We supply travel gear to builders of drilling rigs, work platforms and carrier robots, who bolt one unit to each side of their machine.
We need a self-contained crawler side unit with a steel track and its own hydraulic travel drive.

1. Volume: 400 units a year.
2. Load: a pair carries 3,500 kg moving and 4,000 kg standing, shared equally.
3. Soft ground: at most 60 kPa standing, own weight included, counted over track width times the distance between end-wheel centres.
4. Drive: 3,800 N m at the driving wheel; about 2 km/h in the slow range and 3.2 km/h in the fast one. The host gives 35 L/min at 220 bar, with peaks of 275 bar. The unit must hold still when pressure is lost.
5. Size: at most 2,300 mm long with the track fully taken up, 600 mm high and 380 mm wide over everything. Nothing may stand out past the track's outer edge.
6. Mass: at most 500 kg, for dealers' hoists.
7. Fixing: two cross beams, each with four M16 screws on a 72 mm square and a 20 mm dowel, both faces in one plane. Beam spacing is open between 350 and 500 mm.
8. Lines: G1/2 for work, G1/4 for case drain and speed signal. No electrics.
9. Surroundings: mud, standing water and loose stone. A stone or packed mud carried round a wheel must not break anything. No daily greasing.
10. Upkeep on site: track tension set from the outer side with ordinary service tools, until the track has grown by 2.5%. The track must open on site.
11. On paved sites users bolt rubber pads to the shoes with two M16 screws, 206 mm apart.
12. We are a steel fabricator with a forge, a foundry and machining. Long plates do not fit our deburring drum, and hydraulic units are bought.

## Design

**What the loads come to**

One unit carries 1,750 kg moving and 2,000 kg standing, or 19.6 kN. On rock all of that can stand on one bottom roller.

The drive sets the track's pull. With a pitch radius of 193 mm, 3,800 N m gives 19.7 kN. In reverse the tight strand runs round the idler, which then takes twice that, 39.3 kN. A stone in the track loads both strands at once, and what gives way there sets the worst load on frame, hinges and wheels.

**How long and how wide**

I allow 420 kg for the unit itself. Standing, it then presses with 2,420 × 9.81 = 23.7 kN. With 300 mm shoes, 60 kPa needs at least 1.32 m between wheel centres; the length limit allows about 1.74 m. I take 1,500 mm.

The track has 37 segments of 114 mm pitch. The sprocket has 21 teeth, and a pitch spans two of them, so each gap takes a bushing only every second turn and wear is shared.

**Where the motor goes**

A motor of 28 cm³ gives 98 N m at 220 bar, so the reduction must be about 45 to 1. One planetary stage with an 11-tooth sun in a 79-tooth ring gives only 8.2 to 1. Two stages, with suns of 11 and 17 teeth in one common ring, give 45.2 to 1.

A motor hung behind the gearbox would add about 100 mm of width, making some 430 mm, which is too wide. The plug-in motor therefore sits inside the fixed spindle, and the hub turns round it on two 130 × 165 × 18 angular-contact bearings. The sprocket's plane lies between the two rows. The motor is bought with its counterbalance valve, its 17 cm³ fast setting and a spring-applied brake that closes when pressure drops.

The second stage carries most of the torque, so it has four planets 48 mm wide, on pins held at both ends in a one-piece cage. The first has three planets 16 mm wide on overhung pins. I estimate 1,250 MPa on the second sun's flanks at rated torque; suns and planets are case-hardened 16MnCr5.

Friction carries the torque through the bolted joints. At a coefficient of 0.12, nine M12 screws at about 65 kN hold 70 kN on the sprocket's 232 mm circle, where peak torque (4,723 N m) asks for 41 kN. Sixteen M8 screws at about 29 kN hold 56 kN at the ring, against 50 kN; four spring pins back them.

**Giving way to a stone**

If mud packs the sprocket's gaps, the bushings ride on the tooth tips, 27.6 mm further out. Half a turn of wrap then needs π × 27.6 = 87 mm more track, or 43 mm of idler travel. The recoil has 44 mm.

The spring must stay shut in ordinary reverse. Its wire is 28 mm, its rate 653 N/mm, and it is fitted 62 mm short: 40.5 kN, just above 39.3; the order must hold its load tolerance inside that 3%. At the stop it gives 69 kN. This spring needs hot coiling, peening and presetting, so it comes from a spring works.

For tension, a screw would leave its thread in the mud. A grease cylinder of 60 mm bore lies inside the spring instead. At the stop it sees 69.2 kN / 2,827 mm² = 245 bar. Its 65 mm of take-up covers 130 mm of track growth, or 3%. The valve is reached through an oval opening, 64 by 88 mm, in the outer wall.

**A frame that lets mud out**

A closed tube would hold mud and hide the tensioner. I use an open-bottomed box of 8 mm S355: deck and outer wall are one plate with one bend, and the inner wall is welded under the deck. Both walls are notched between the rollers.

The chain pulls 105 mm beside the middle of the 20 mm drive plate, so the recoil stop puts 69.2 × 0.105 = 7.3 kN m into it. The motor guard serves as the plate's flange, and the deck runs on past the frame as a tapering gusset.

The cross-beam pads are 410 mm apart, each backed by a web: the tensioner's bulkhead in front, a rib at the rear. Pads and drive seat are faced after welding, so weld distortion does not reach them.

**Rollers sealed for life**

Three bottom rollers carry 6.5 kN each when the load is even. With all of it on one, its two bushes see 19,600 / (2 × 24 × 35) = 11.7 MPa. Rollers and idler share the same bronze-lined bushes and metal face seals, and are filled with oil once. Lip seals would be shorter, but grit in standing water cuts them. The roller shafts' flats stand in slotted seats that carry the weight; an M16 screw at each end only keeps them there.

The upper run weighs about 59 kg, and one carrier roller at mid-span holds it up. There is little height above the frame, so this roller dips through a window in the deck, and mud falls out the same way. It is lightly loaded and runs on two ball bearings, with a lip seal behind a shielding collar.

**The track**

At 14,800 segments a year, dies pay: shoes and links are drop-forged 42CrMo4 with 7° of draft. Bolted shoes would add screws that work loose, so I weld them to the links, then harden and hone each segment as one. Pins and bushings are stepped, so each passes the near eye freely and stops on the far link. One headed pin with a keeper closes the loop.

**Processes for 400 a year**

Frame plates are laser-cut; the long ones have their edges broken on the router's table, as they do not fit the drum. Sprocket, idler, hub and spindle are sand-cast, and the sprocket's tooth gaps stay as cast. Shafts and roller shells are turned.

**Hoses, assembly and service**

Four hoses run straight from the hose wall to the motor's valve block under a cover with three screws. Each is fed through its hole whole, then held by a split grommet.

The frame is welded from the inside out, machined and painted. Bottom rollers go up into their seats, and the idler and tensioner slide in from the front as one group. The drive, sprocket, motor and hoses follow, then the track. A bottom roller comes out downwards after two screws, with the track off.

**Check against the brief**

- Volume: the processes suit 400 a year; shop hours are not costed.
- Load: met at the bottom rollers: 23.7 kN on one, own weight included, puts 14 MPa on its bushes, which bear over 100, and 64 MPa on its seats, against 355 at yield. Frame to be tested.
- Ground pressure: met, 54 kPa over the 294 mm that the forged grousers measure at their tips.
- Torque: 98 × 45.2 × 0.86 = 3,810 N m. The efficiency is assumed and leaves no margin; to be tested.
- Speed: 1.99 and 3.27 km/h before motor leakage; to be tested.
- Holding: the brake closes without pressure; its torque is to be tested.
- Size: met, about 2,060 mm at full take-up, 512 mm high and 331 mm wide. The drive cover ends 138 mm from the track's centre, inside the shoes.
- Mass: I aim at 375 kg, but the parts add up to nearer 420 kg. Within 500 kg by estimate; to be weighed.
- Fixing and lines: met: pads 410 mm apart (350 to 500 allowed), faced in one plane, each with four M16 on 72 mm and a 20 mm dowel; G1/2 and G1/4 hoses.
- Stone and mud: not shown. Packed sprocket gaps take 43.4 of the recoil's 44 mm, and tips cast 0.4 mm proud use up the rest; the tips must come down or the recoil grow. A larger stone drives the idler onto its stop and the load past 69 kN; to be tested.
- Standing water: to be tested; the carrier roller has only a lip seal, and needs a face seal if that leaks.
- Greasing: met, none daily. The hinges are greased once and have no seals, so their wear sets the track's life.
- Tensioning: growth met, at 3%. The valve's axis is 14 mm from the opening's edge, which leaves a 19 mm socket about 1 mm; access to be tested.
- Opening the track: to be tested, as the closing pin has a light press fit, which must be eased if it won't drive out.
- Rubber pads: not shown; the holes are 16.5 mm at their narrowest, and forging tolerance can take the 0.5 mm left for an M16. They must be made larger.

Weak spots that stay open:

- At 275 bar in reverse the idler load is 48.8 kN, and the idler gives 13 mm; if the track then jumps teeth, the spring needs more preload.
- The guard's edge is estimated at 298 MPa at the recoil stop, against 355 at yield.
- A turn at rated torque puts an estimated 235 MPa at the carrier roller's window.
- About 10 kN sideways at the idler's rim just yields the root of the deck's front slot.

Before release, a turn's side load and the fatigue at the window must be worked out, and the deck stiffened where they ask for it. These places get strain gauges on the first frame.

design.py (build123d, millimetres) builds the pieces and their assembly, and ends with product, the parts list, where each made piece names the folder of its shop programs. Its other words: bodies: what moves as one, the first standing still; joins: how the copies of a body hold; joints: a tree, each at 0 in the pose drawn; after: joints that move first; holds_by: the pair that keeps a setting, or hand, or load; flexible: thin and springy; stops: copies that meet at the end of a range; loops: pins that close a linkage; couples: gears, screws, belts and cables; followers: pushed along until they touch; rolls: how it runs on the floor; springs: their two ends; cables: drawn only; order: each copy with the way it comes from, and how far; show: about six seconds of the product at work; along: threaded on before the wire is fixed; pushed: stays until it is moved on; part_of: the larger machine; carries: the load of its use; yearly: how many are made in a year; spec: the ratings, loads, sizes and flows of such a product; drives: what moves each axis; tools: tool points with their payload. Part 1 of 3:

FILE: design.py
"""Crawler side unit: steel track, welded frame, sprung idler, rollers and a planetary travel drive.

X runs from the idler's axle to the sprocket, Y inboard, Z up. Wheels, gears and links are built
about their own Z axis, which points outboard when they are fitted; their stations count from the
track's centre plane.
"""
import functools
import math

from build123d import *


# ---------------------------------------------------------------- track
SHOES, PITCH = 37, 114
SHOE_WIDTH, SHOE_LENGTH, SHOE_T = 300, 106, 6
GROUSER_SPACING, GROUSER_H, GROUSER_TIP = 78, 18, 8
PAD_HOLE_SPACING, SHOE_HOLE_D, MUD_SLOT = 206, 18, 36
FORGE_DRAFT = 7
RAIL, FOOT, EYE_R = 32, 30, 26  # from the line of the pins
LINK_GAP, LINK_T, LINK_PLAY, LINK_STEP = 40, 11, 1, 31
LINK_WINDOW, LINK_STOCK = (32, 28), 2.5
PIN_D, BUSHING_D, BUSHING_BORE, CHAIN_PRESS = 22, 34, 22.3, 0.08  # the joints are greased once and have no seals
LEFT_EYES, RIGHT_EYES, EYE_LEAD = (34.5, 22.5), (32, 20), 0.5  # for bushing and pin, which pass the left eyes freely and stop on the right link
MASTER_HEAD, KEEPER_D = (28, 4), 4
BACK_BEND, WRAP_BEND = 14, 38
LINK_HALF = LINK_T + LINK_PLAY / 2
LINK_Y = LINK_GAP / 2 + LINK_HALF
CHAIN_HALF = LINK_Y + LINK_HALF
BUSHING_HALF = LINK_GAP / 2 + LINK_T  # flush with its links, which leaves their play to the next pair's forged faces
KEEPER_AT = CHAIN_HALF + KEEPER_D / 2 + 0.5
PIN_Z = FOOT + SHOE_T + GROUSER_H

# ---------------------------------------------------------------- wheels
CENTRES = 1500
SPROCKET_TEETH, SPROCKET_TIP_R, SPROCKET_HALF, SPROCKET_WEB = 21, 204, 14, 14  # every second gap takes a bushing
GAP_R, GAP_DEPTH, FLANK_ANGLE, CAST_DRAFT = 18.3, 17.3, 28, 2  # the gaps are as cast, and wider than the bushings for it
SPROCKET_R = PITCH / 2 / math.sin(2 * math.pi / SPROCKET_TEETH)
SPROCKET_Z, ROOT_R = PIN_Z + SPROCKET_R, SPROCKET_R - GAP_DEPTH
TREAD_R, TREAD_HALF, RIDGE_R, RIDGE_HALF, IDLER_HALF = 159.4, 42, 171, 18, 46
IDLER_R = math.hypot(TREAD_R + RAIL, PITCH / 2)
IDLER_Z = PIN_Z + IDLER_R
ROLLERS, FIRST_ROLLER_X, ROLLER_SPACING = 3, 302, 424
ROLLER_R, FLANGE_R, WAIST_R, ROLLER_HALF = 65, 73, 40, 58
ROLLER_XS = [FIRST_ROLLER_X + k * ROLLER_SPACING for k in range(ROLLERS)]
ROLLER_Z, CHEEK = PIN_Z + RAIL + ROLLER_R, CHAIN_HALF + 3

# bushes and face seals, the same in the idler and the bottom rollers
JOURNAL_D, BUSH_D, BUSH_LENGTH, BUSH_FLANGE = 35, 39, 24, (47, 2)
OIL_ROOM_D, OIL_GROOVE = 60, (3, 0.8)  # 80 cm3 in a roller, 45 in the idler; the bushes' grooves feed flanges and seals
SEAL_BORE, SEAL_D, SEAL_DEPTH, SEAL_GAP, SEAL_CORD = 48, 64, 11, 1, 6
SEAL_RAMP, SEAL_RAMP_AT, SEAL_LIP, SEAL_CORNER = 10, 2.6, (0.4, 1), 1  # a toric face seal's housing: the ramp's angle and start, the lip's height and land
SEAL_FLOAT, SEAL_SQUEEZE = 1.5, 0.2  # each metal ring stands so far clear of its housing; its rubber ring is squeezed by this share
STUB_D, BOSS_D, COLLAR_D, SHOULDER_R = 30, 46, 76, 0.5
JOURNAL, ROLLER_STUB, AXLE_STUB = JOURNAL_D - 0.1, STUB_D + 0.06, STUB_D - 0.04  # running, pressed, sliding
THRUST_AT = BUSH_FLANGE[1] + 0.2 - SEAL_DEPTH  # the collar's thrust face, from the hub's face
GROOVE_FLOOR = SEAL_GAP + SEAL_DEPTH
CORD, O_GROOVE_DEPTH, O_GROOVE_WIDTH = 2.5, 2, 3.4
PLUG_D, PLUG_PITCH, PLUG_LENGTH, PLUG_THREAD = 10, 1, 8, 12  # DIN 906 M10x1
ROLLER_SCREW, ROLLER_THREAD, ROLLER_FLATS = 16, 28, (24, 9)  # flats: across, length
ROLLER_SEAT, ROLLER_PLAY = (72, 40, 15), 0.25  # seat: width, reach above and below the shaft

# ---------------------------------------------------------------- frame
FRAME_FRONT, FRAME_REAR, FRAME_BOTTOM, FRAME_TOP = -72, 1292, 132, 376  # the sprocket comes off past the rear end
FRAME_HALF, WALL, BEND_R = 95, 8, 12
EDGE_BREAK = 0.4  # a note on the plates: the cut edges that a hand meets are chamfered so much
NOTCH_MOUTH, NOTCH_TOP, NOTCH_DEPTH = 292, 230, 32
OPENING_AT, OPENING = (540, 300), (64, 88)
GUIDE_HOLES, GUIDE_HOLE_AT, GUIDE_HOLE_SPACING, GUIDE_HOLE_D = 3, (-52, 155), 88, 12
IDLER_SLOT_END, IDLER_SLOT_WIDTH, IDLER_SLOT_R = 196, 96, 40
INSIDE = FRAME_HALF - WALL
ROLLER_END, ROLLER_O_RING_AT, COLLAR_PLAY = INSIDE - ROLLER_PLAY, 69, 0.5
COLLAR_T = INSIDE - WALL - COLLAR_PLAY - ROLLER_HALF - SEAL_GAP  # the seats back the rollers' collars against side thrust
DECK_EDGE = FRAME_HALF - WALL / 2  # the inboard wall is welded under the deck
TAIL_ROOT, TAIL_R = 20, 100  # the deck runs on inboard of the sprocket, and braces the drive plate against the chain's pull
GUIDE_LENGTH, GUIDE_WIDTH, GUIDE_T, GUIDE_LEAD = 345, 16, 20, 30
SLIDE_PLAY, SIDE_PLAY, WELD_ROOM = 1, 1.5, 4  # of the yoke to each rail and each wall; its chamfers clear the rails' 4 mm fillets
GUSSET, GUSSET_LEAN, GUSSET_FRONT = (60, 6), 33, FRAME_FRONT + 10  # boxes in each top corner of the idler's fork
PLATE_T, BULKHEAD_T, BULKHEAD_DEPTH, RIB_DEPTH, RIB_XS, RIB_HOLE = 20, 25, 140, 180, (1000, 1278), 80  # a rib under each end of the drive plate's tongue
PAD_SIZE, PAD_SCREW, PAD_SCREW_SPACING, PAD_RISE, TONGUE_DROP = 120, 16, 72, 48, 56  # for the cross beams
FACED, DRIVE_SEAT_D, PAD_DOWEL = 1.5, 220, (20, 14)  # the drive's seat and both pads are faced and bored in the welded frame
POCKET_FRONT, DRIVE_PLATE_R, GUARD_R, GUARD_T, GUARD_WIDTH = 1200, 127, 119, 8, 57  # the guard is the drive plate's flange
COVER_T, COVER_SCREW, TAB, TAB_X = 4, 8, (24, 26), -200
POCKET_LENGTH, POCKET_R = CENTRES - POCKET_FRONT, GUARD_R - GUARD_T
POCKET_FLOOR = FRAME_HALF + PLATE_T
POCKET_RIM = POCKET_FLOOR + GUARD_WIDTH
TAB_HOLE = 15  # from the guard
TABS = [((POCKET_R - 0.7, 0), 180), ((TAB_X, POCKET_R), -90), ((TAB_X, -POCKET_R), 90)]

# carrier roller
CARRIER_X, CARRIER_RISE, CARRIER_R, CARRIER_RIDGE_R, CARRIER_HALF = CENTRES / 2, 12, 38, 43, 48
CARRIER_Z = FRAME_TOP + CARRIER_RISE
CARRIER_BEARING, CARRIER_BEARING_AT = (25, 52, 15), (-36, 16)  # 6205
SADDLE_AT, SADDLE_T = 54, 25
CARRIER_WINDOW, CARRIER_WINDOW_R = (124, 60, SADDLE_AT + SADDLE_T), (50, 16)  # length, then reach and corners outboard and inboard; mud falls through it
SADDLE_LENGTH, CLAMP_LENGTH, SADDLE_DEPTH, CLAMP_H, CLAMP_GAP = 150, 80, 28, 22, 1
CLAMP_SCREW, CLAMP_SCREW_SPACING, CLAMP_THREAD = 10, 54, 17
CAP_D, CAP_T, LIP_SEAL_T, CIRCLIP_GROOVE = 56, 9, 7, (23.9, 1.3)  # DIN 471, 25 mm
LIP_SEAL_AT, MUD_COLLAR_D = -44, 51  # the shaft's collar reaches into the roller and shields the seal

# ---------------------------------------------------------------- idler yoke and tensioner
YOKE_FRONT, YOKE_REAR, YOKE_H, YOKE_BOSS_T = -40, 176, 56, 14
YOKE_PLATE_T, YOKE_SCREW, YOKE_SCREW_SPACING, YOKE_THREAD, AXLE_PIN_D = 25, 12, 32, 24, 8
YOKE_OUTER, YOKE_LEAD = INSIDE - SIDE_PLAY, 2
YOKE_INNER = IDLER_HALF + SEAL_GAP + YOKE_BOSS_T
YOKE_Y = 74
AXLE_HALF, AXLE_O_RING_AT, OIL_WAY_D, AXLE_PIN_AT = 86, 54, 5, (12, 68)  # the pin passes beside the oil way
TENSION_RISE, ADJUST, WEAR_TRAVEL, RECOIL = 40, 15, 65, 44  # the recoil lets the chain ride over packed teeth
SPRING_WIRE, SPRING_D, SPRING_COILS, SPRING_FITTED, SPRING_FREE = 28, 134, 7.75, 312, 374  # 653 N/mm: 40.5 kN as fitted, over twice the rated pull; 69 kN at the stop
SLEEVE_D, GUIDE_SLEEVE, GUIDE_FLOOR, GUIDE_SPIGOT, GUIDE_BORE = 75, 120, 15, (60, 18), 48
SEAT_T, CYLINDER_COLLAR, CYLINDER_BORE, WIPER, BORE_LEAD = 18, (88, 10), 60, (68, 7), 3
STEM_D, STEM_HOLE, STEM_THREAD, STEM_THREAD_LENGTH, STEM_WASHER = 24, 28, 20, 36, (44, 8)  # the stem's play takes up the welded frame's error
PISTON_HEAD, PISTON_STUB, STUB_NOSE, STUB_FLAT, STUB_PLAY, GREASE_WAY_D = (70, 35), (36, 22), (20, 16), 13, 0.4, 16  # the flat turns the valve to the opening
PISTON_SEAL, PISTON_SEAL_AT, WEAR_RING, WEAR_RINGS_AT = (52, 6), 6, (57, 10), (16, 48)  # groove and width; places from the tip
VALVE_AT, VALVE_FLAT, VALVE_THREAD, VALVE_LENGTH, VALVE_STUD, VALVE_WASHER = 23, 31, (16, 1.5, 19), 32, 17.5, (20, 1.5)
GREASE_WAY_END = 10 - VALVE_AT
TENSION_Z = IDLER_Z + TENSION_RISE
SPRING_X = YOKE_REAR + YOKE_PLATE_T
MOUTH_X = SPRING_X + SPRING_FITTED + SEAT_T
PISTON_ROD = ADJUST + WEAR_TRAVEL + WIPER[1] + BORE_LEAD + WEAR_RINGS_AT[1] + WEAR_RING[1]
CYLINDER_DEPTH = PISTON_ROD + 2
CYLINDER_LENGTH = MOUTH_X - SPRING_X - GUIDE_SLEEVE - RECOIL
STEM_END = CYLINDER_LENGTH + RECOIL + GUIDE_FLOOR
PISTON_LENGTH = PISTON_HEAD[1] + PISTON_ROD
BULKHEAD_X = MOUTH_X + ADJUST + PISTON_HEAD[1]
FRONT_PAD_X, REAR_PAD_X, PAD_Z = BULKHEAD_X + BULKHEAD_T / 2, RIB_XS[0] + WALL / 2, SPROCKET_Z + PAD_RISE  # each is backed by a web

# ---------------------------------------------------------------- travel drive
FRAME_SPIGOT, FRAME_CIRCLE, FRAME_SCREWS = 165, 192, 12
HUB_SPIGOT, HUB_CIRCLE, HUB_SCREWS, DRIVE_SCREW = 204, 232, 9, 12
SPINDLE_BACK, SPINDLE_FLANGE, SPINDLE_SHOULDER_D, NOSE, NOSE_T = -113, (216, 17.5), 140, 25, 33
MAIN_BEARING, MAIN_BEARING_AT, HUB_SHOULDER_D = (130, 165, 18), (-42, -3), 156  # 71826; the inner rings slide on the spindle
NUT_D, NUT_T, NUT_PITCH, NUT_RELIEF = 152, 9, 2, (127, 4)  # M130x2; it sets the bearings' preload
LOCK_CIRCLE, LOCK_HOLES, LOCK_HOLE_D, LOCK_PIN = 141, 6, 4.5, (4, 16, 9)  # six holes against 40 splines lock the nut every 3 degrees; pin: size, length, depth
MAIN_SEAL_BORE, MAIN_SEAL_D, MAIN_SEAL_DEPTH, MAIN_SEAL_AT, MAIN_SEAL_GAP, MAIN_SEAL_CORD = 144, 170, 13.5, -56.5, 2, 8
HUB_NECK_D, HUB_FLANGE, HUB_FRONT, DRUM_D, SKIRT = 190, (256, 16), 43, 202, (182, 6, 1)  # the skirt is the main seal's labyrinth: bore, length, gap
REGISTER_D, REGISTER_DEPTH, RING_FRONT, COVER_RIM, COVER_CROWN, COVER_RECESS_D = 172, 8, 118, 12, 8, 156
DRUM_CIRCLE, DRUM_SCREWS, DRUM_SCREW, DRUM_THREAD, DRUM_DOWEL, DRUM_DOWELS, PLUG_CIRCLE = 188, 16, 8, 17, (8, 24), 4, 138
MODULE, SHIFT, BACKLASH, PRESSURE_ANGLE, RING_TEETH, RING_BORE = 2, 0.2, 0.1, 25, 79, 153.8
FIRST_SUN, FIRST_PLANET, FIRST_PLANETS, FIRST_WIDTH, FIRST_NEEDLES = 11, 34, 3, 16, (25, 32, 16)  # K25x32x16
SECOND_SUN, SECOND_PLANET, SECOND_PLANETS, SECOND_WIDTH, SECOND_NEEDLES = 17, 31, 4, 48, (25, 33, 24)  # two K25x33x24; the sun's flanks bear 1250 MPa at the rated torque
FIRST_PIN, SECOND_PIN, THRUST_WASHER, END_PLAY = (20, 36, 3), (22, 28, 8), (25.2, 42, 1), 0.3  # pins: shank, head, head's thickness; AS2542
FIXED_CARRIER, CARRIER_MOUTH, PLANET_WINDOW = (150, 10), 42, (77, 8.5)  # a cage: diameter and floor; window: width, corner
NOSE_TEETH, NOSE_SPLINE, NOSE_SPLINE_AT, CARRIER_NECK = 40, (77, 83), (-8, 8), (72, 50)  # spline: minor, major; neck: outside, bore
FIRST_CARRIER, FIRST_CARRIER_AT, CARRIER_SPLINE, THRUST_PLATE = (126, 12), 95, (31, 36), (116, 2)  # spline: minor, major
SUN_BUSH, SUN_BUSH_FLANGE, SUN_FLOAT = (28, 32, 9), 39, 0.3  # the second sun centres itself between its planets
SUN_BORE, INPUT_D, INPUT_SPLINE, INPUT_SPLINE_AT = 20, 14, (1, 17), (-9, 9)  # spline: module, teeth
MOTOR_PILOT, MOTOR_STEP, MOTOR_NOSE_D, MOTOR_FLANGE, MOTOR_SHAFT_D = 120, -60, 100, (160, 12), 30
MOTOR_CIRCLE, MOTOR_SCREWS, MOTOR_SCREW, MOTOR_THREAD, MOTOR_O_RING_AT = 142, 4, 10, 21, -105
VALVE_BLOCK, PORT_Y, SOCKET_FLOOR = (80, 144, 43), 147, INPUT_SPLINE_AT[0] - END_PLAY
WORK_PORT, PILOT_PORT = (20.96, 1.814, 27, 20, 14, 33), (13.16, 1.337, 19, 13, 12, 25)  # G1/2 and G1/4 to ISO 1179: thread, pitch, hexagon, hose, stud, hole in the hose wall
PORT_DEPTH, HOSE_HEX_T, FERRULE, FERRULE_WALL, SWIVEL_NUT, GROMMET_LIP = 17, 10, 30, 2.5, (10, 7), 1.5  # nut: thread, collar
WORK_LINES, PILOT_LINES = (24, -24), (60, -60)  # heights above the sprocket's axis
FLANGE_BACK = -FRAME_HALF - FACED
FLANGE_FRONT, NUT_AT = FLANGE_BACK + SPINDLE_FLANGE[1], MAIN_BEARING_AT[1] + MAIN_BEARING[2]
HUB_BACK, SEAL_O_RING_AT, SEAL_O_GROOVE = MAIN_SEAL_AT + MAIN_SEAL_GAP / 2, FLANGE_FRONT + 4, 4
MOTOR_BACK = SPINDLE_BACK - MOTOR_FLANGE[1]
PORT_X, UNION_X = CENTRES - VALVE_BLOCK[0] / 2, POCKET_FRONT + (WALL - FERRULE) / 2 - HOSE_HEX_T
FIRST_CIRCLE, SECOND_CIRCLE = MODULE * (FIRST_SUN + FIRST_PLANET), MODULE * (SECOND_SUN + SECOND_PLANET)
SIDE_ROOM = THRUST_WASHER[2] + END_PLAY
SECOND_FLOOR, FIRST_FLOOR = NOSE + FIXED_CARRIER[1], FIRST_CARRIER_AT + FIRST_CARRIER[1]
SECOND_AT, FIRST_AT = SECOND_FLOOR + SIDE_ROOM, FIRST_FLOOR + SIDE_ROOM
SECOND_ROOF = SECOND_AT + SECOND_WIDTH + SIDE_ROOM
CAGE_FRONT, INPUT_END = SECOND_ROOF + SECOND_PIN[2], FIRST_AT + FIRST_WIDTH + SIDE_ROOM + FIRST_PIN[2]
COVER_RECESS = INPUT_END + END_PLAY - RING_FRONT
SUN_SPLINE, CAGE_SPLINE, SPINDLE_SHOULDER = CARRIER_SPLINE[1] + 0.08, NOSE_SPLINE[1] + 0.08, SPINDLE_SHOULDER_D + 0.1  # all pressed
RING_SPIGOT, RING_BACK, RING_END = REGISTER_D - 0.08, HUB_FRONT - REGISTER_DEPTH + 0.5, RING_FRONT + REGISTER_DEPTH - 0.5
DRUM_O_RINGS_AT = RING_BACK + REGISTER_DEPTH / 2, RING_END - REGISTER_DEPTH / 2
CARRIER_RATIO = -RING_TEETH / SECOND_SUN
FIRST_PLANET_RATIO = (1 - CARRIER_RATIO) * RING_TEETH / FIRST_PLANET
MOTOR_RATIO = 1 - (1 + RING_TEETH / FIRST_SUN) * (1 + RING_TEETH / SECOND_SUN)  # -45.2

CARRIER_PRESS, HUB_PRESS = 0.02, 0.04  # seats of turning outer rings (N7, P7) are so much under size
NEEDLE_PLAY = 0.02  # of a needle cage, on its pin and in its planet
RUBBER_PRESS, BUSH_PRESS = 0.2, 0.04  # the rubber of a seal and the back of a bush are so much over their seats
COARSE = {8: 1.25, 10: 1.5, 12: 1.75, 16: 2, 20: 2.5}
CLEARANCE = {8: 9, 10: 11, 12: 13.5, 16: 17.5}
BASE, HANG = (Align.CENTER, Align.CENTER, Align.MIN), (Align.CENTER, Align.CENTER, Align.MAX)


# ================================================================ sketches and features that several pieces share
def tan(degrees):
    return math.tan(math.radians(degrees))


def polar(radius, degrees):
    return radius * math.cos(math.radians(degrees)), radius * math.sin(math.radians(degrees))


def circle_of(diameter, count, start=0):
    return [polar(diameter / 2, start + 360 * k / count) for k in range(count)]


FRAME_HOLES = circle_of(FRAME_CIRCLE, FRAME_SCREWS, 180 / FRAME_SCREWS)
HUB_HOLES = circle_of(HUB_CIRCLE, HUB_SCREWS)
DRUM_HOLES = circle_of(DRUM_CIRCLE, DRUM_SCREWS)
DOWEL_HOLES = circle_of(DRUM_CIRCLE, DRUM_DOWELS, 180 / DRUM_SCREWS)
PLUG_HOLES = circle_of(PLUG_CIRCLE, 2, 90)
MOTOR_HOLES = circle_of(MOTOR_CIRCLE, MOTOR_SCREWS, 180 / MOTOR_SCREWS)
NUT_HOLES = circle_of(LOCK_CIRCLE, LOCK_HOLES, 180 / SECOND_PLANETS)
FIRST_HOLES, SECOND_HOLES = circle_of(FIRST_CIRCLE, FIRST_PLANETS), circle_of(SECOND_CIRCLE, SECOND_PLANETS)
PAD_HOLES = [(i * PAD_SCREW_SPACING / 2, j * PAD_SCREW_SPACING / 2) for i in (-1, 1) for j in (-1, 1)]
REAR_PAD = (REAR_PAD_X - CENTRES, PAD_RISE)
TONGUE_HOLES = [(REAR_PAD[0] + x, REAR_PAD[1] + y) for x, y in PAD_HOLES]
YOKE_HOLES = [(i * YOKE_SCREW_SPACING / 2, j * YOKE_Y) for j in (-1, 1) for i in (-1, 1)]
CLAMP_XS = [i * CLAMP_SCREW_SPACING / 2 for i in (-1, 1)]
COVER_HOLES = [(x + polar(TAB_HOLE, way)[0], y + polar(TAB_HOLE, way)[1]) for (x, y), way in TABS]


def outline(*corners, on=Plane.XZ):
    """A closed sketch. A corner's third number chamfers it, or rounds it if it is negative."""
    with BuildSketch() as sketch:
        Polygon(*[corner[:2] for corner in corners], align=None)
        for u, v, size in (corner for corner in corners if len(corner) == 3):
            vertex = sketch.vertices().sort_by_distance((u, v))[0]
            chamfer(vertex, size) if size > 0 else fillet(vertex, -size)
    return on * sketch.sketch


def both_ends(*half):
    """Corners of a section that is the same on both sides of z = 0."""
    return [*half, *[(r, -z, *edge) for r, z, *edge in reversed(half)]]


def both_sides(*half):
    """Corners of an outline that is the same left and right."""
    return [*half, *[(-u, v, *edge) for u, v, *edge in reversed(half)]]


def groove(diameter, root, start, width):
    """Corners of a groove in an outside diameter, in the order of rising z."""
    return [(diameter / 2, start), (root / 2, start), (root / 2, start + width), (diameter / 2, start + width)]


def o_ring_groove(diameter, bore, middle, width=O_GROOVE_WIDTH):
    return groove(diameter, bore - 2 * O_GROOVE_DEPTH, middle - width / 2, width)


def ramp_radius(diameter, depth):
    return diameter / 2 - (depth - SEAL_RAMP_AT) * tan(SEAL_RAMP)


def seal_housing(diameter, depth, face, way=1):
    """Corners of a face seal's housing that opens that way along z: up the ramp from the floor, and over the retaining lip."""
    lip = diameter / 2 - SEAL_LIP[0]
    return [(ramp_radius(diameter, depth), face - way * depth, -SEAL_CORNER), (diameter / 2, face - way * SEAL_RAMP_AT), (lip, face - way * SEAL_LIP[1]), (lip, face, 0.5)]


def seal_groove():
    """What the standing half of a face seal takes away round a thrust boss."""
    housing = seal_housing(SEAL_D, SEAL_DEPTH, SEAL_GAP, -1)
    lip, face, lead = housing.pop()
    with BuildPart() as room:
        revolve(outline((BOSS_D / 2, face), (BOSS_D / 2, GROOVE_FLOOR, -SEAL_CORNER), *housing, (lip, face + lead), (lip + lead, face)))
    return room.part


def tapped(size, depth, pitch=None):
    """What a blind tapped hole takes away under z = 0: the thread, and the core hole three pitches deeper."""
    pitch = pitch or COARSE[size]
    core, floor = round(size - pitch, 1) / 2, -depth - 3 * pitch
    with BuildPart() as hole:
        revolve(outline((0, floor - core / tan(59)), (core, floor), (core, -depth), (size / 2, -depth), (size / 2, 0), (0, 0)))
    return hole.part


def ring(bore, outside, length, edge=0):
    edge = (edge,) if edge else ()
    with BuildPart() as part:
        revolve(outline((bore / 2, 0, *edge), (outside / 2, 0, *edge), (outside / 2, length, *edge), (bore / 2, length, *edge)))
    return part.part


def half_tooth(radius, teeth, module, shift, backlash):
    """Half the angle that an involute tooth fills at that radius."""
    involute = lambda angle: math.tan(angle) - angle
    base = module * teeth / 2 * math.cos(math.radians(PRESSURE_ANGLE))
    at_pitch = (math.pi / 2 + 2 * shift * tan(PRESSURE_ANGLE) - backlash / module) / teeth
    return math.degrees(at_pitch + involute(math.radians(PRESSURE_ANGLE)) - involute(math.acos(min(base / radius, 1))))


def toothed(teeth, shift, module=MODULE, backlash=BACKLASH, root=None, tip=None):
    """The outline of a spur gear, with a tooth on +X."""
    root, tip = root or module * (teeth / 2 - 1.25 + shift), tip or module * (teeth / 2 + 1 + shift)
    foot = max(root, module * teeth / 2 * math.cos(math.radians(PRESSURE_ANGLE)))
    flank = [(r, half_tooth(r, teeth, module, shift, backlash)) for r in (foot, 0.6 * foot + 0.4 * tip, tip)]
    step, edges = 360 / teeth, []
    for middle in (k * step for k in range(teeth)):
        rise, fall = ([polar(r, middle + side * half) for r, half in flank] for side in (-1, 1))
        before, after = polar(root, middle - flank[0][1]), polar(root, middle + flank[0][1])
        edges += [Edge.make_three_point_arc(*rise), Edge.make_three_point_arc(rise[2], polar(tip, middle), fall[2]), Edge.make_three_point_arc(*fall[::-1])]
        edges.append(Edge.make_three_point_arc(after, polar(root, middle + step / 2), polar(root, middle + step - flank[0][1])))
        if foot > root:
            edges += [Edge.make_line(before, rise[0]), Edge.make_line(fall[0], after)]
    return Face(Wire(edges))


def pocket_outline(radius):
    """The outline of the motor pocket about the sprocket's axis."""
    with BuildSketch() as sketch:
        Circle(radius)
        Rectangle(POCKET_LENGTH, 2 * radius, align=(Align.MAX, Align.CENTER))
    return sketch.sketch


def web_outline(depth):
    """A plate across the inside of the frame, about the tensioner's axis; X points down."""
    top, half = TENSION_Z - FRAME_TOP + WALL, INSIDE
    return outline((top, -half, BEND_R), (top + depth, -half), (top + depth, half), (top, half, BEND_R), on=Plane.XY)


# ================================================================ track
def make_shoe():
    top, tip, lean = SHOE_T + GROUSER_H, GROUSER_TIP / 2, tan(FORGE_DRAFT)
    middle, root = GROUSER_SPACING / 2, tip + GROUSER_H * lean
    with BuildPart() as shoe:
        extrude(outline(*both_sides((SHOE_LENGTH / 2, 0), (SHOE_LENGTH / 2 - SHOE_T * lean, SHOE_T, -2), (middle + root, SHOE_T, -3),
                                    (middle + tip, top, -2.5), (middle - tip, top, -2.5), (middle - root, SHOE_T, -6))), SHOE_WIDTH / 2, both=True)
        extrude(outline(*both_sides((SHOE_WIDTH / 2, 0), (SHOE_WIDTH / 2 - top * lean, top, -3)), on=Plane.YZ), SHOE_LENGTH, both=True, mode=Mode.INTERSECT)
        with BuildSketch(Plane.XY.offset(SHOE_T)):
            SlotOverall(MUD_SLOT, SHOE_HOLE_D)
            with GridLocations(0, PAD_HOLE_SPACING, 1, 2):
                Circle(SHOE_HOLE_D / 2)
        extrude(amount=-SHOE_T, taper=FORGE_DRAFT, mode=Mode.SUBTRACT)
    return shoe.part


def link_forging():
    """A link as it leaves the dies, with stock on rail and foot. The bushing's eye is at the origin."""
    rail, foot, upper, lower = RAIL + LINK_STOCK, -FOOT - LINK_STOCK, 135, 250
    corner = lambda y, angle: ((EYE_R - polar(y, angle)[1]) / polar(1, angle)[0], y)
    crank, face, far = LINK_HALF * tan(FORGE_DRAFT), LINK_PLAY / 2, 2 * EYE_R
    with BuildPart() as link:
        with BuildSketch():
            with BuildLine():
                eye = CenterArc((0, 0), EYE_R, upper, lower - upper)
                Polyline((PITCH / 2, rail), corner(rail, upper), eye @ 0)
                Polyline(eye @ 1, corner(foot, lower), (PITCH / 2, foot))
                mirror(about=Plane.YZ.offset(PITCH / 2))
            make_face()
        extrude(amount=LINK_HALF, both=True, taper=FORGE_DRAFT)
        extrude(outline((-far, -LINK_HALF), (PITCH - LINK_STEP - crank, -LINK_HALF, -2), (PITCH - LINK_STEP, face, -3), (PITCH + far, face),
                        (PITCH + far, LINK_HALF), (LINK_STEP + crank, LINK_HALF, -2), (LINK_STEP, -face, -3), (-far, -face)), far, both=True, mode=Mode.INTERSECT)
        for way in (1, -1):
            with BuildSketch(Plane.XY.offset(way * LINK_HALF)):
                with Locations((PITCH / 2, 0)):
                    RectangleRounded(*LINK_WINDOW, 8)
            extrude(amount=-way * LINK_HALF, taper=FORGE_DRAFT, mode=Mode.SUBTRACT)
    return link.part


def eye_mouths(hand):
    """Where bushing and pin enter a link from outboard; hand is 1 for the left link and -1 for the right."""
    low, high = -LINK_PLAY / 2, LINK_HALF
    return [(x, 0, z) for x, z in zip((0, PITCH), (low, high)[::hand])]


def machined_link(forging, hand, eyes):
    with BuildPart() as link:
        add(forging)
        with Locations((PITCH / 2, (RAIL - FOOT) / 2)):
            Box(2 * PITCH, RAIL + FOOT, PITCH, mode=Mode.INTERSECT)
        for mouth, bore in zip(eye_mouths(hand), eyes):
            with Locations(mouth):
                CounterSinkHole(bore / 2, bore / 2 + EYE_LEAD, counter_sink_angle=90)
    return link.part


def make_left_link():
    return machined_link(link_forging(), 1, LEFT_EYES)


def make_right_link():
    return machined_link(mirror(link_forging(), Plane.XY), -1, RIGHT_EYES)


def stepped(small, middle, large, half):
    """Corners of a bushing or pin between its two seats: a shoulder on the right, a short cone on the left."""
    return [(small / 2, -half, -SHOULDER_R), (middle / 2, -half), (middle / 2, half), (large / 2, half + 1)]


def make_bushing():
    right, left = RIGHT_EYES[0] + CHAIN_PRESS, LEFT_EYES[0] + CHAIN_PRESS
    with BuildPart() as bushing:
        revolve(outline(*both_ends((BUSHING_BORE / 2, BUSHING_HALF, 0.8)), (right / 2, -BUSHING_HALF, 0.8), *stepped(right, BUSHING_D, left, LINK_GAP / 2), (left / 2, BUSHING_HALF, 0.8)))
    return bushing.part


def make_track_pin():
    right, left, end = RIGHT_EYES[1] + CHAIN_PRESS, LEFT_EYES[1] + CHAIN_PRESS, CHAIN_HALF + 1
    with BuildPart() as pin:
        revolve(outline((0, -end), (right / 2, -end, 1), *stepped(right, PIN_D, left, CHAIN_HALF - LINK_T), (left / 2, end, 1), (0, end)))
    return pin.part


def make_master_pin():
    right, left, head, tip = RIGHT_EYES[1] + CHAIN_PRESS / 2, LEFT_EYES[1] + CHAIN_PRESS / 2, CHAIN_HALF + MASTER_HEAD[1], -KEEPER_AT - 6
    with BuildPart() as pin:
        revolve(outline((0, tip), (right / 2, tip, 1), *stepped(right, PIN_D, left, LINK_Y), (left / 2, CHAIN_HALF, -SHOULDER_R), (MASTER_HEAD[0] / 2, CHAIN_HALF),
                        (MASTER_HEAD[0] / 2, head, 1), (0, head)))
        with Locations(Location((0, 0, -KEEPER_AT), (0, 90, 0))):
            Hole(KEEPER_D / 2)
    return pin.part


# ================================================================ frame
def side_cuts():
    """What both side walls lose: the front corner, the mud notches and the screw holes, in X and Z."""
    edge, below, top = FRAME_BOTTOM, FRAME_BOTTOM - WALL, FRAME_BOTTOM + NOTCH_DEPTH
    notch = outline(*both_sides((NOTCH_MOUTH, below), (NOTCH_MOUTH, edge), (NOTCH_MOUTH / 2, edge, -12), (NOTCH_TOP / 2, top, -12)), on=Plane.XY)
    corner = outline((FRAME_FRONT - WALL, below), (0, below), (0, edge), (FRAME_FRONT, edge, -24), (FRAME_FRONT, top), (FRAME_FRONT - WALL, top), on=Plane.XY)
    with BuildSketch() as cuts:
        add(corner)
        with Locations([(x + ROLLER_SPACING / 2, 0) for x in ROLLER_XS[:-1]]):
            add(notch)
        with Locations([(x, ROLLER_Z) for x in ROLLER_XS]):
            Circle(CLEARANCE[ROLLER_SCREW] / 2)
        with Locations([(GUIDE_HOLE_AT[0] + k * GUIDE_HOLE_SPACING, GUIDE_HOLE_AT[1]) for k in range(GUIDE_HOLES)]):
            Circle(GUIDE_HOLE_D / 2)
    return cuts.sketch


def top_cuts():
    """The idler's slot and the carrier roller's window, in X and Y."""
    (length, outboard, inboard), (outboard_r, inboard_r) = CARRIER_WINDOW, CARRIER_WINDOW_R
    window = outline(*both_sides((length / 2, -outboard, -outboard_r), (length / 2, inboard, -inboard_r)), on=Plane.XY)
    with BuildSketch() as cuts:
        with Locations((FRAME_FRONT, 0)):
            RectangleRounded(2 * (IDLER_SLOT_END - FRAME_FRONT), IDLER_SLOT_WIDTH, IDLER_SLOT_R)
        with Locations((CARRIER_X, 0)):
            add(window)
    return cuts.sketch


def deck_tail():
    """The deck's rear end, which lies against the drive plate and tapers to the sprocket's axis, in X and Y."""
    bend = BEND_R - INSIDE
    return outline((POCKET_FRONT, bend), (FRAME_REAR, bend), (FRAME_REAR, TAIL_ROOT, -TAIL_R), (CENTRES, INSIDE), (CENTRES, FRAME_HALF), (POCKET_FRONT, FRAME_HALF), on=Plane.XY)


def grease_opening():
    with BuildSketch() as opening:
        with Locations(OPENING_AT):
            SlotOverall(OPENING[1], OPENING[0], rotation=90)
    return opening.sketch


def make_frame_beam():
    angle = outline((-FRAME_HALF, FRAME_BOTTOM), (-INSIDE, FRAME_BOTTOM), (-INSIDE, FRAME_TOP - WALL, -BEND_R), (DECK_EDGE, FRAME_TOP - WALL), (DECK_EDGE, FRAME_TOP),
                    (-FRAME_HALF, FRAME_TOP, -BEND_R - WALL), on=Plane.YZ.offset(FRAME_FRONT))
    with BuildPart() as beam:
        extrude(angle, FRAME_REAR - FRAME_FRONT, dir=(1, 0, 0))
        extrude(Plane.XY.offset(FRAME_TOP) * deck_tail(), -WALL)
        extrude(Plane.XZ * side_cuts(), FRAME_HALF, mode=Mode.SUBTRACT)
        extrude(Plane.XZ * grease_opening(), FRAME_HALF, mode=Mode.SUBTRACT)
        extrude(Plane.XY.offset(FRAME_TOP) * top_cuts(), -2 * WALL, mode=Mode.SUBTRACT)
    return beam.part


def make_inner_wall():
    with BuildPart() as wall:
        with BuildSketch():
            with Locations((FRAME_FRONT, FRAME_BOTTOM)):
                Rectangle(FRAME_REAR - FRAME_FRONT, FRAME_TOP - WALL - FRAME_BOTTOM, align=Align.MIN)
            add(side_cuts(), mode=Mode.SUBTRACT)
        extrude(amount=WALL)
    return wall.part


def make_guide_rail():
    """The yoke slides on its top, and the bevelled front end leads it in."""
    half = GUIDE_T / 2
    with BuildPart() as rail:
        extrude(outline((0, -half), (GUIDE_LENGTH, -half), (GUIDE_LENGTH, half), (GUIDE_T * tan(GUIDE_LEAD), half)), GUIDE_WIDTH / 2, both=True)
    return rail.part


def make_fork_gusset():
    with BuildPart() as gusset:
        Box(BULKHEAD_X - GUSSET_FRONT, *GUSSET, align=(Align.MIN, Align.CENTER, Align.MAX))
    return gusset.part


def make_roller_seat():
    """The frame stands on a roller's shaft in this slot, whose sides hold the flats."""
    (width, above, below), slot = ROLLER_SEAT, ROLLER_FLATS[0] / 2 + ROLLER_PLAY
    with BuildSketch() as crown:
        Circle(ROLLER_STUB / 2)
        Rectangle(2 * slot, width, mode=Mode.INTERSECT)
    with BuildPart() as seat:
        extrude(outline(*both_sides((slot, 0), (slot, -below, 5), (width / 2, -below, -3), (width / 2, above, -12)), on=Plane.XY), WALL, dir=(0, 0, 1))
        extrude(crown.sketch, WALL, mode=Mode.SUBTRACT)
    return seat.part


def make_bulkhead():
    with BuildPart() as plate:
        extrude(web_outline(BULKHEAD_DEPTH), BULKHEAD_T, dir=(0, 0, 1))
        with BuildSketch():
            Circle(PISTON_STUB[0] / 2 + STUB_PLAY)
            with Locations((0, -STUB_FLAT - STUB_PLAY)):
                Rectangle(PISTON_HEAD[0], PISTON_HEAD[0], align=(Align.CENTER, Align.MAX), mode=Mode.SUBTRACT)
        extrude(amount=BULKHEAD_T, mode=Mode.SUBTRACT)
    return plate.part


def make_rib():
    with BuildPart() as rib:
        extrude(web_outline(RIB_DEPTH), WALL, dir=(0, 0, 1))
        Hole(RIB_HOLE / 2)
    return rib.part


def drive_plate_outline():
    """The motor pocket's floor, and a tongue that reaches forward over both ribs and ends as the rear pad."""
    front, top, bottom = REAR_PAD_X - CENTRES - PAD_SIZE / 2, PAD_RISE + PAD_SIZE / 2, PAD_RISE - PAD_SIZE / 2
    with BuildSketch() as sketch:
        add(pocket_outline(DRIVE_PLATE_R))
        add(outline((-POCKET_LENGTH, top), (front, top, -10), (front, bottom, -10), (-POCKET_LENGTH, -TONGUE_DROP), on=Plane.XY))
    return sketch.sketch


def make_drive_plate():
    with BuildPart() as plate:
        extrude(drive_plate_outline(), -PLATE_T)
        with Locations(TONGUE_HOLES):
            Hole(PAD_SCREW / 2)
        with Locations(Location((*REAR_PAD, FACED - PLATE_T), (180, 0, 0))):
            Box(PAD_SIZE, 2 * PAD_SIZE, FACED, align=BASE, mode=Mode.SUBTRACT)
            CounterSinkHole(PAD_DOWEL[0] / 2, PAD_DOWEL[0] / 2 + 1, PAD_DOWEL[1], 90)
        Hole(DRIVE_SEAT_D / 2, FACED)
        with Locations((0, 0, -FACED)):
            CounterSinkHole(FRAME_SPIGOT / 2, FRAME_SPIGOT / 2 + 1, counter_sink_angle=90)
        with Locations(FRAME_HOLES):
            Hole(CLEARANCE[DRIVE_SCREW] / 2)
    return plate.part


def make_motor_guard():
    with BuildPart() as guard:
        extrude(pocket_outline(GUARD_R), GUARD_WIDTH)
        extrude(pocket_outline(POCKET_R), GUARD_WIDTH, mode=Mode.SUBTRACT)
    return guard.part


def make_hose_wall():
    with BuildPart() as wall:
        with Locations((0, POCKET_FLOOR + GUARD_WIDTH / 2 - PORT_Y)):
            Box(2 * POCKET_R, GUARD_WIDTH, WALL, align=BASE)
        for port, height in PORTS:
            with Locations((height, 0)):
                Hole(port[5] / 2)
    return wall.part


def make_cover_tab():
    with BuildPart() as tab:
        extrude(outline((0, -TAB[0] / 2), (TAB[1], -TAB[0] / 2, -8), (TAB[1], TAB[0] / 2, -8), (0, TAB[0] / 2), on=Plane.XY), WALL, dir=(0, 0, 1))
        with Locations((TAB_HOLE, 0)):
            Hole(COVER_SCREW / 2)
    return tab.part


def make_motor_cover():
    with BuildPart() as cover:
        extrude(pocket_outline(GUARD_R), COVER_T)
        with Locations(COVER_HOLES):
            Hole(CLEARANCE[COVER_SCREW] / 2)
    return cover.part


def make_mounting_pad():
    with BuildPart() as pad:
        with BuildSketch():
            RectangleRounded(PAD_SIZE, PAD_SIZE, 10)
        extrude(amount=PLATE_T - FACED)
        with Locations(PAD_HOLES):
            Hole(PAD_SCREW / 2)
        with Locations((0, 0, PLATE_T - FACED)):
            CounterSinkHole(PAD_DOWEL[0] / 2, PAD_DOWEL[0] / 2 + 1, PAD_DOWEL[1], 90)
    return pad.part


# ================================================================ carrier roller
def saddle_outline():
    return outline(*both_sides((CLAMP_LENGTH / 2, -SADDLE_DEPTH, -5), (CLAMP_LENGTH / 2, -CARRIER_RISE, -4), (SADDLE_LENGTH / 2, -CARRIER_RISE),
                               (SADDLE_LENGTH / 2, -CLAMP_GAP / 2)), on=Plane.XY)


def clamp_outline():
    return outline(*both_sides((CLAMP_LENGTH / 2, CLAMP_GAP / 2), (CLAMP_LENGTH / 2, CLAMP_H, -4)), on=Plane.XY)


def make_carrier_saddle():
    with BuildPart() as saddle:
        extrude(saddle_outline(), SADDLE_T, dir=(0, 0, 1))
        Hole(STUB_D / 2)
        with Locations([Location((x, -CLAMP_GAP / 2, SADDLE_T / 2), (-90, 0, 0)) for x in CLAMP_XS]):
            add(tapped(CLAMP_SCREW, CLAMP_THREAD), mode=Mode.SUBTRACT)
    return saddle.part


def make_carrier_clamp():
    with BuildPart() as clamp:
        extrude(clamp_outline(), SADDLE_T, dir=(0, 0, 1))
        Hole(STUB_D / 2)
        with Locations([Location((x, 0, SADDLE_T / 2), (-90, 0, 0)) for x in CLAMP_XS]):
            Hole(CLEARANCE[CLAMP_SCREW] / 2)
    return clamp.part


def make_carrier_shaft():
    seat, back, clip = CARRIER_BEARING[0], -SADDLE_AT - SADDLE_T, CARRIER_BEARING_AT[1] + CARRIER_BEARING[2]
    with BuildPart() as shaft:
        revolve(outline((0, back), (STUB_D / 2, back, 1), (STUB_D / 2, 1 - SADDLE_AT, -1), (MUD_COLLAR_D / 2, 1 - SADDLE_AT, 0.5), (MUD_COLLAR_D / 2, LIP_SEAL_AT - 1, 0.5),
                        (STUB_D / 2, LIP_SEAL_AT - 1, -SHOULDER_R), (STUB_D / 2, CARRIER_BEARING_AT[0], 0.5), (seat / 2, CARRIER_BEARING_AT[0], -SHOULDER_R),
                        *groove(seat, CIRCLIP_GROOVE[0], clip, CIRCLIP_GROOVE[1]), (seat / 2, clip + 5, 1), (0, clip + 5)))
    return shaft.part


def make_carrier_roller():
    seat, back, front = (CARRIER_BEARING[1] - CARRIER_PRESS) / 2, CARRIER_BEARING_AT[0] + CARRIER_BEARING[2], CARRIER_BEARING_AT[1]
    with BuildPart() as roller:
        revolve(outline((seat, -CARRIER_HALF, 0.8), (CARRIER_R, -CARRIER_HALF, 1.5), *both_ends((CARRIER_R, -RIDGE_HALF), (CARRIER_RIDGE_R, 3 - RIDGE_HALF)),
                        (CARRIER_R, CARRIER_HALF, 1.5), (CAP_D / 2, CARRIER_HALF, 0.8), (CAP_D / 2, CARRIER_HALF - CAP_T), (seat, CARRIER_HALF - CAP_T, 0.5),
                        (seat, front), (seat - 3, front), (seat - 3, back), (seat, back)))
    return roller.part


def make_carrier_cap():
    """The oil plug's thread also takes a puller."""
    rim = (CAP_D + 0.06) / 2
    with BuildPart() as cap:
        revolve(outline((0, 0), (rim, 0, 0.5), (rim, CAP_T), (0, CAP_T)))
        Hole(PLUG_D / 2)
    return cap.part


# ================================================================ bottom rollers
def hub_bore(half):
    """Corners of a wheel's bore, from the oil room past the bush's seat out to the face."""
    room = half - SEAL_DEPTH - BUSH_LENGTH - 1
    return [(OIL_ROOM_D / 2, room), (BUSH_D / 2, room), (BUSH_D / 2, half - SEAL_DEPTH, 0.8), *seal_housing(SEAL_D, SEAL_DEPTH, half)]


def make_roller_shell():
    with BuildPart() as shell:
        revolve(outline(*both_ends(*hub_bore(ROLLER_HALF), (COLLAR_D / 2, ROLLER_HALF), (FLANGE_R, ROLLER_HALF - 4, 1.5), (FLANGE_R, CHEEK + 2), (ROLLER_R, CHEEK, -2.5),
                                   (ROLLER_R, RIDGE_HALF), (WAIST_R, 12, -6))))
        with Locations(Location((WAIST_R, 0, 0), (0, 90, 0))):
            Hole(PLUG_D / 2, PLUG_THREAD)
    return shell.part


def roller_shaft_blank():
    stub, shoulder = ROLLER_STUB, ROLLER_HALF + THRUST_AT
    with BuildPart() as shaft:
        revolve(outline(*both_ends((0, ROLLER_END), (stub / 2, ROLLER_END, 1), *o_ring_groove(stub, STUB_D, ROLLER_O_RING_AT)[::-1], (stub / 2, shoulder, -SHOULDER_R),
                                   (JOURNAL / 2, shoulder, 0.5))))
    return shaft.part


def make_roller_shaft():
    with BuildPart() as shaft:
        add(roller_shaft_blank())
        with Locations((0, 0, ROLLER_END), Location((0, 0, -ROLLER_END), (180, 0, 0))):
            add(tapped(ROLLER_SCREW, ROLLER_THREAD), mode=Mode.SUBTRACT)
            with GridLocations(ROLLER_FLATS[0] + STUB_D, 0, 2, 1):
                Box(STUB_D, STUB_D, ROLLER_FLATS[1], align=HANG, mode=Mode.SUBTRACT)
    return shaft.part


def roller_collar_blank():
    back = SEAL_GAP + COLLAR_T
    with BuildPart() as blank:
        revolve(outline((STUB_D / 2, THRUST_AT, 0.8), (BOSS_D / 2, THRUST_AT, 0.5), (BOSS_D / 2, SEAL_GAP), (COLLAR_D / 2, SEAL_GAP, 0.5), (COLLAR_D / 2, back, 2), (STUB_D / 2, back, 0.5)))
    return blank.part


def make_roller_collar():
    with BuildPart() as collar:
        add(roller_collar_blank())
        add(seal_groove(), mode=Mode.SUBTRACT)
    return collar.part


# ================================================================ idler
IDLER_DISH = [(41, IDLER_HALF), (45, 6, -8), (TREAD_R - 17, 6, -10), (TREAD_R - 12, TREAD_HALF)]  # as cast


def make_idler_wheel():
    with BuildPart() as wheel:
        revolve(outline(*both_ends(*hub_bore(IDLER_HALF), *IDLER_DISH, (TREAD_R, TREAD_HALF, 2), (TREAD_R, RIDGE_HALF, -1.5), (RIDGE_R, RIDGE_HALF - 4, -2))))
    return wheel.part


def make_idler_axle():
    stub, shoulder = AXLE_STUB, IDLER_HALF + THRUST_AT
    with BuildPart() as axle:
        revolve(outline(*both_ends((0, AXLE_HALF), (stub / 2, AXLE_HALF, 1), *o_ring_groove(stub, STUB_D, AXLE_O_RING_AT)[::-1], (stub / 2, shoulder, -SHOULDER_R),
                                   (JOURNAL / 2, shoulder, 0.5))))
        with Locations((0, 0, AXLE_HALF)):
            Hole(PLUG_D / 2, PLUG_THREAD)
            Hole((PLUG_D - PLUG_PITCH) / 2, AXLE_HALF + OIL_WAY_D)
        with Locations(Rotation(90, 0, 0)):
            Hole(OIL_WAY_D / 2)
        with Locations([Location((AXLE_PIN_AT[0], 0, side * AXLE_PIN_AT[1]), (90, 0, 0)) for side in (1, -1)]):
            Hole(AXLE_PIN_D / 2)
    return axle.part

def yoke_casting(stock=0):
    """The yoke block before it is machined, with stock on the seal's side and on the rear end."""
    with BuildPart() as block:
        extrude(outline((YOKE_FRONT, -YOKE_H / 2, 6), (YOKE_REAR + stock, -YOKE_H / 2), (YOKE_REAR + stock, YOKE_H / 2), (YOKE_FRONT, YOKE_H / 2, 6),
                        on=Plane.XY.offset(YOKE_INNER)), YOKE_OUTER - YOKE_INNER, dir=(0, 0, 1))
        extrude(outline(*both_sides((YOKE_H / 2, 0), (YOKE_H / 2, YOKE_OUTER, WELD_ROOM)), on=Plane.YZ), 2 * YOKE_REAR, both=True, mode=Mode.INTERSECT)
        extrude(outline((YOKE_FRONT, 0), (YOKE_REAR + stock, 0), (YOKE_REAR + stock, YOKE_OUTER, YOKE_LEAD + stock), (YOKE_FRONT, YOKE_OUTER)), YOKE_H, both=True, mode=Mode.INTERSECT)
        with Locations((0, 0, YOKE_INNER)):
            Cylinder(COLLAR_D / 2, YOKE_BOSS_T + stock, align=HANG)
            Cylinder(BOSS_D / 2 + stock, YOKE_INNER - IDLER_HALF - THRUST_AT + stock, align=HANG)
    return block.part


def make_yoke_block():
    with BuildPart() as block:
        add(yoke_casting())
        with Locations(Location((0, 0, IDLER_HALF + THRUST_AT), (180, 0, 0))):
            CounterSinkHole(STUB_D / 2, STUB_D / 2 + 0.8, counter_sink_angle=90)
        with Locations((0, 0, IDLER_HALF)):
            add(seal_groove(), mode=Mode.SUBTRACT)
        with Locations(Location((AXLE_PIN_AT[0], 0, AXLE_PIN_AT[1]), (90, 0, 0))):
            Hole(AXLE_PIN_D / 2)
        with Locations([Location((YOKE_REAR, height, YOKE_Y), (0, 90, 0)) for height, _ in YOKE_HOLES[:2]]):
            add(tapped(YOKE_SCREW, YOKE_THREAD), mode=Mode.SUBTRACT)
    return block.part


def make_yoke_plate():
    with BuildPart() as plate:
        with BuildSketch() as sketch:
            Rectangle(YOKE_H, 2 * (YOKE_OUTER - YOKE_LEAD))
            chamfer(sketch.vertices(), WELD_ROOM)
            with Locations((-TENSION_RISE, 0)):
                Circle(SPRING_D / 2)
            fillet(sketch.vertices().filter_by(lambda v: v.X < 0 and abs(v.Y) < SPRING_D / 2 and abs(v.Y) > 1), 3)
        extrude(amount=YOKE_PLATE_T)
        with Locations((-TENSION_RISE, 0)):
            Hole(GUIDE_SPIGOT[0] / 2)
        with Locations(YOKE_HOLES):
            Hole(CLEARANCE[YOKE_SCREW] / 2)
    return plate.part


# ================================================================ tensioner
def make_spring_guide():
    spigot, back, floor = GUIDE_SPIGOT[0] / 2 - 0.25, -GUIDE_SPIGOT[1], GUIDE_SLEEVE - GUIDE_FLOOR
    with BuildPart() as guide:
        revolve(outline((GUIDE_BORE / 2, back, 1), (spigot, back, 1), (spigot, 0), (SLEEVE_D / 2, 0), (SLEEVE_D / 2, GUIDE_SLEEVE, 3),
                        (STEM_HOLE / 2, GUIDE_SLEEVE, 1), (STEM_HOLE / 2, floor), (GUIDE_BORE / 2, floor)))
    return guide.part


def make_recoil_spring():
    # 500 MPa as fitted and 850 at the stop, which it meets 17 mm short of solid
    return ring(SPRING_D - 2 * SPRING_WIRE, SPRING_D, SPRING_FITTED)


def make_spring_seat():
    bore, recess, floor = (SLEEVE_D + 0.5) / 2, (CYLINDER_COLLAR[0] + 1) / 2, SEAT_T - CYLINDER_COLLAR[1]
    with BuildPart() as seat:
        revolve(outline((bore, 0), (SPRING_D / 2, 0, 1), (SPRING_D / 2, SEAT_T, 4), (recess, SEAT_T, 1), (recess, floor), (bore, floor, 1)))
    return seat.part


def make_grease_cylinder():
    collar, stem, tip = CYLINDER_COLLAR, STEM_D / 2, -STEM_END - STEM_THREAD_LENGTH
    with BuildPart() as cylinder:
        revolve(outline((0, tip), (STEM_THREAD / 2, tip, 1.8), *groove(STEM_THREAD, STEM_THREAD - 3.6, -STEM_END - STEM_WASHER[1], 5), (STEM_THREAD / 2, -STEM_END), (stem, -STEM_END),
                        (stem, -CYLINDER_LENGTH), (SLEEVE_D / 2, -CYLINDER_LENGTH, 3), (SLEEVE_D / 2, -collar[1], -1), (collar[0] / 2, -collar[1]), (collar[0] / 2, 0, 1),
                        (WIPER[0] / 2, 0, 0.5), (WIPER[0] / 2, -WIPER[1]), (CYLINDER_BORE / 2 + 1, -WIPER[1]), (CYLINDER_BORE / 2, -WIPER[1] - BORE_LEAD),
                        (CYLINDER_BORE / 2, -CYLINDER_DEPTH), (0, -CYLINDER_DEPTH)))
    return cylinder.part


def piston_blank():
    rod, tip, stub, head, nose = CYLINDER_BORE - 0.3, -PISTON_LENGTH, PISTON_STUB[0] / 2, PISTON_HEAD[0] / 2, PISTON_STUB[1] + STUB_NOSE[1]
    grooves = groove(rod, PISTON_SEAL[0], tip + PISTON_SEAL_AT, PISTON_SEAL[1] + 1) + [c for at in WEAR_RINGS_AT for c in groove(rod, WEAR_RING[0], tip + at, WEAR_RING[1])]
    with BuildPart() as blank:
        revolve(outline((GREASE_WAY_D / 2, tip), (rod / 2, tip, 1.5), *grooves, (rod / 2, -PISTON_HEAD[1]), (head, -PISTON_HEAD[1], 1), (head, 0, 1), (stub, 0), (stub, PISTON_STUB[1]),
                        (STUB_NOSE[0] / 2, nose), (0, nose), (0, GREASE_WAY_END + GREASE_WAY_D / 2 / tan(59)), (GREASE_WAY_D / 2, GREASE_WAY_END)))
    return blank.part


def make_piston():
    (size, pitch, depth), head = VALVE_THREAD, PISTON_HEAD[0]
    with BuildPart() as piston:
        add(piston_blank())
        with Locations(Location((0, -VALVE_FLAT, -VALVE_AT), (90, 0, 0))):
            Box(head, head, head, align=BASE, mode=Mode.SUBTRACT)
            Hole(size / 2, depth)
            Hole((size - pitch) / 2, VALVE_FLAT)
        with Locations((0, -STUB_FLAT, 0)):
            Box(head, head, head, align=(Align.CENTER, Align.MAX, Align.MIN), mode=Mode.SUBTRACT)
    return piston.part


# ================================================================ travel drive
SPINDLE_ROOM = [(53, NOSE - NOSE_T, -5), (55, MOTOR_STEP + 7)]  # as cast


def nose_spline():
    return toothed(NOSE_TEETH, 0, backlash=BACKLASH / 2, root=NOSE_SPLINE[0] / 2, tip=NOSE_SPLINE[1] / 2)


def spindle_blank():
    spigot, flange, shoulder, seat = FRAME_SPIGOT / 2 - 0.1, SPINDLE_FLANGE[0] / 2, SPINDLE_SHOULDER / 2, MAIN_BEARING[0] / 2
    pilot, hole = MOTOR_PILOT / 2, NOSE_SPLINE[0] / 2
    with BuildPart() as blank:
        revolve(outline((pilot, SPINDLE_BACK, 1), (spigot, SPINDLE_BACK, 1), (spigot, FLANGE_BACK), (flange, FLANGE_BACK, 1), (flange, FLANGE_FRONT, 1), (shoulder, FLANGE_FRONT),
                        *o_ring_groove(SPINDLE_SHOULDER, SPINDLE_SHOULDER_D, SEAL_O_RING_AT, SEAL_O_GROOVE), (shoulder, MAIN_BEARING_AT[0], 0.8), (seat, MAIN_BEARING_AT[0]),
                        *groove(MAIN_BEARING[0], NUT_RELIEF[0], NUT_AT - NUT_RELIEF[1], NUT_RELIEF[1]), (seat, NOSE, 1.3), (hole, NOSE, 1), (hole, NOSE - NOSE_T),
                        *SPINDLE_ROOM, (pilot, MOTOR_STEP + 1)))
    return blank.part


def make_spindle():
    with BuildPart() as spindle:
        add(spindle_blank())
        extrude(Plane.XY.offset(NOSE) * nose_spline(), -NOSE_T, mode=Mode.SUBTRACT)
        with Locations(FRAME_HOLES):
            Hole(DRIVE_SCREW / 2)
        with Locations([Location((x, y, SPINDLE_BACK), (180, 0, 0)) for x, y in MOTOR_HOLES]):
            add(tapped(MOTOR_SCREW, MOTOR_THREAD), mode=Mode.SUBTRACT)
    return spindle.part


def make_seal_carrier():
    face, neck, step = MAIN_SEAL_AT - MAIN_SEAL_GAP / 2, SKIRT[0] / 2 - SKIRT[2], HUB_BACK - SKIRT[1] - SKIRT[2]
    with BuildPart() as carrier:
        revolve(outline((SPINDLE_SHOULDER_D / 2, FLANGE_FRONT, 0.8), (HUB_NECK_D / 2, FLANGE_FRONT, 1), (HUB_NECK_D / 2, step, 0.5), (neck, step), (neck, face, 0.5),
                        *seal_housing(MAIN_SEAL_D, MAIN_SEAL_DEPTH, face)[::-1], (SPINDLE_SHOULDER_D / 2, face - MAIN_SEAL_DEPTH)))
    return carrier.part


def nut_blank(bore):
    with BuildPart() as blank:
        revolve(outline((bore / 2, 0), (NUT_D / 2, 0, 1), (NUT_D / 2, NUT_T, 1), (bore / 2, NUT_T)))
    return blank.part


def make_bearing_nut():
    """A face spanner turns it by the holes, one of which then takes the lock pin."""
    with BuildPart() as part:
        add(nut_blank(MAIN_BEARING[0]))
        with Locations(NUT_HOLES):
            Hole(LOCK_HOLE_D / 2)
    return part.part
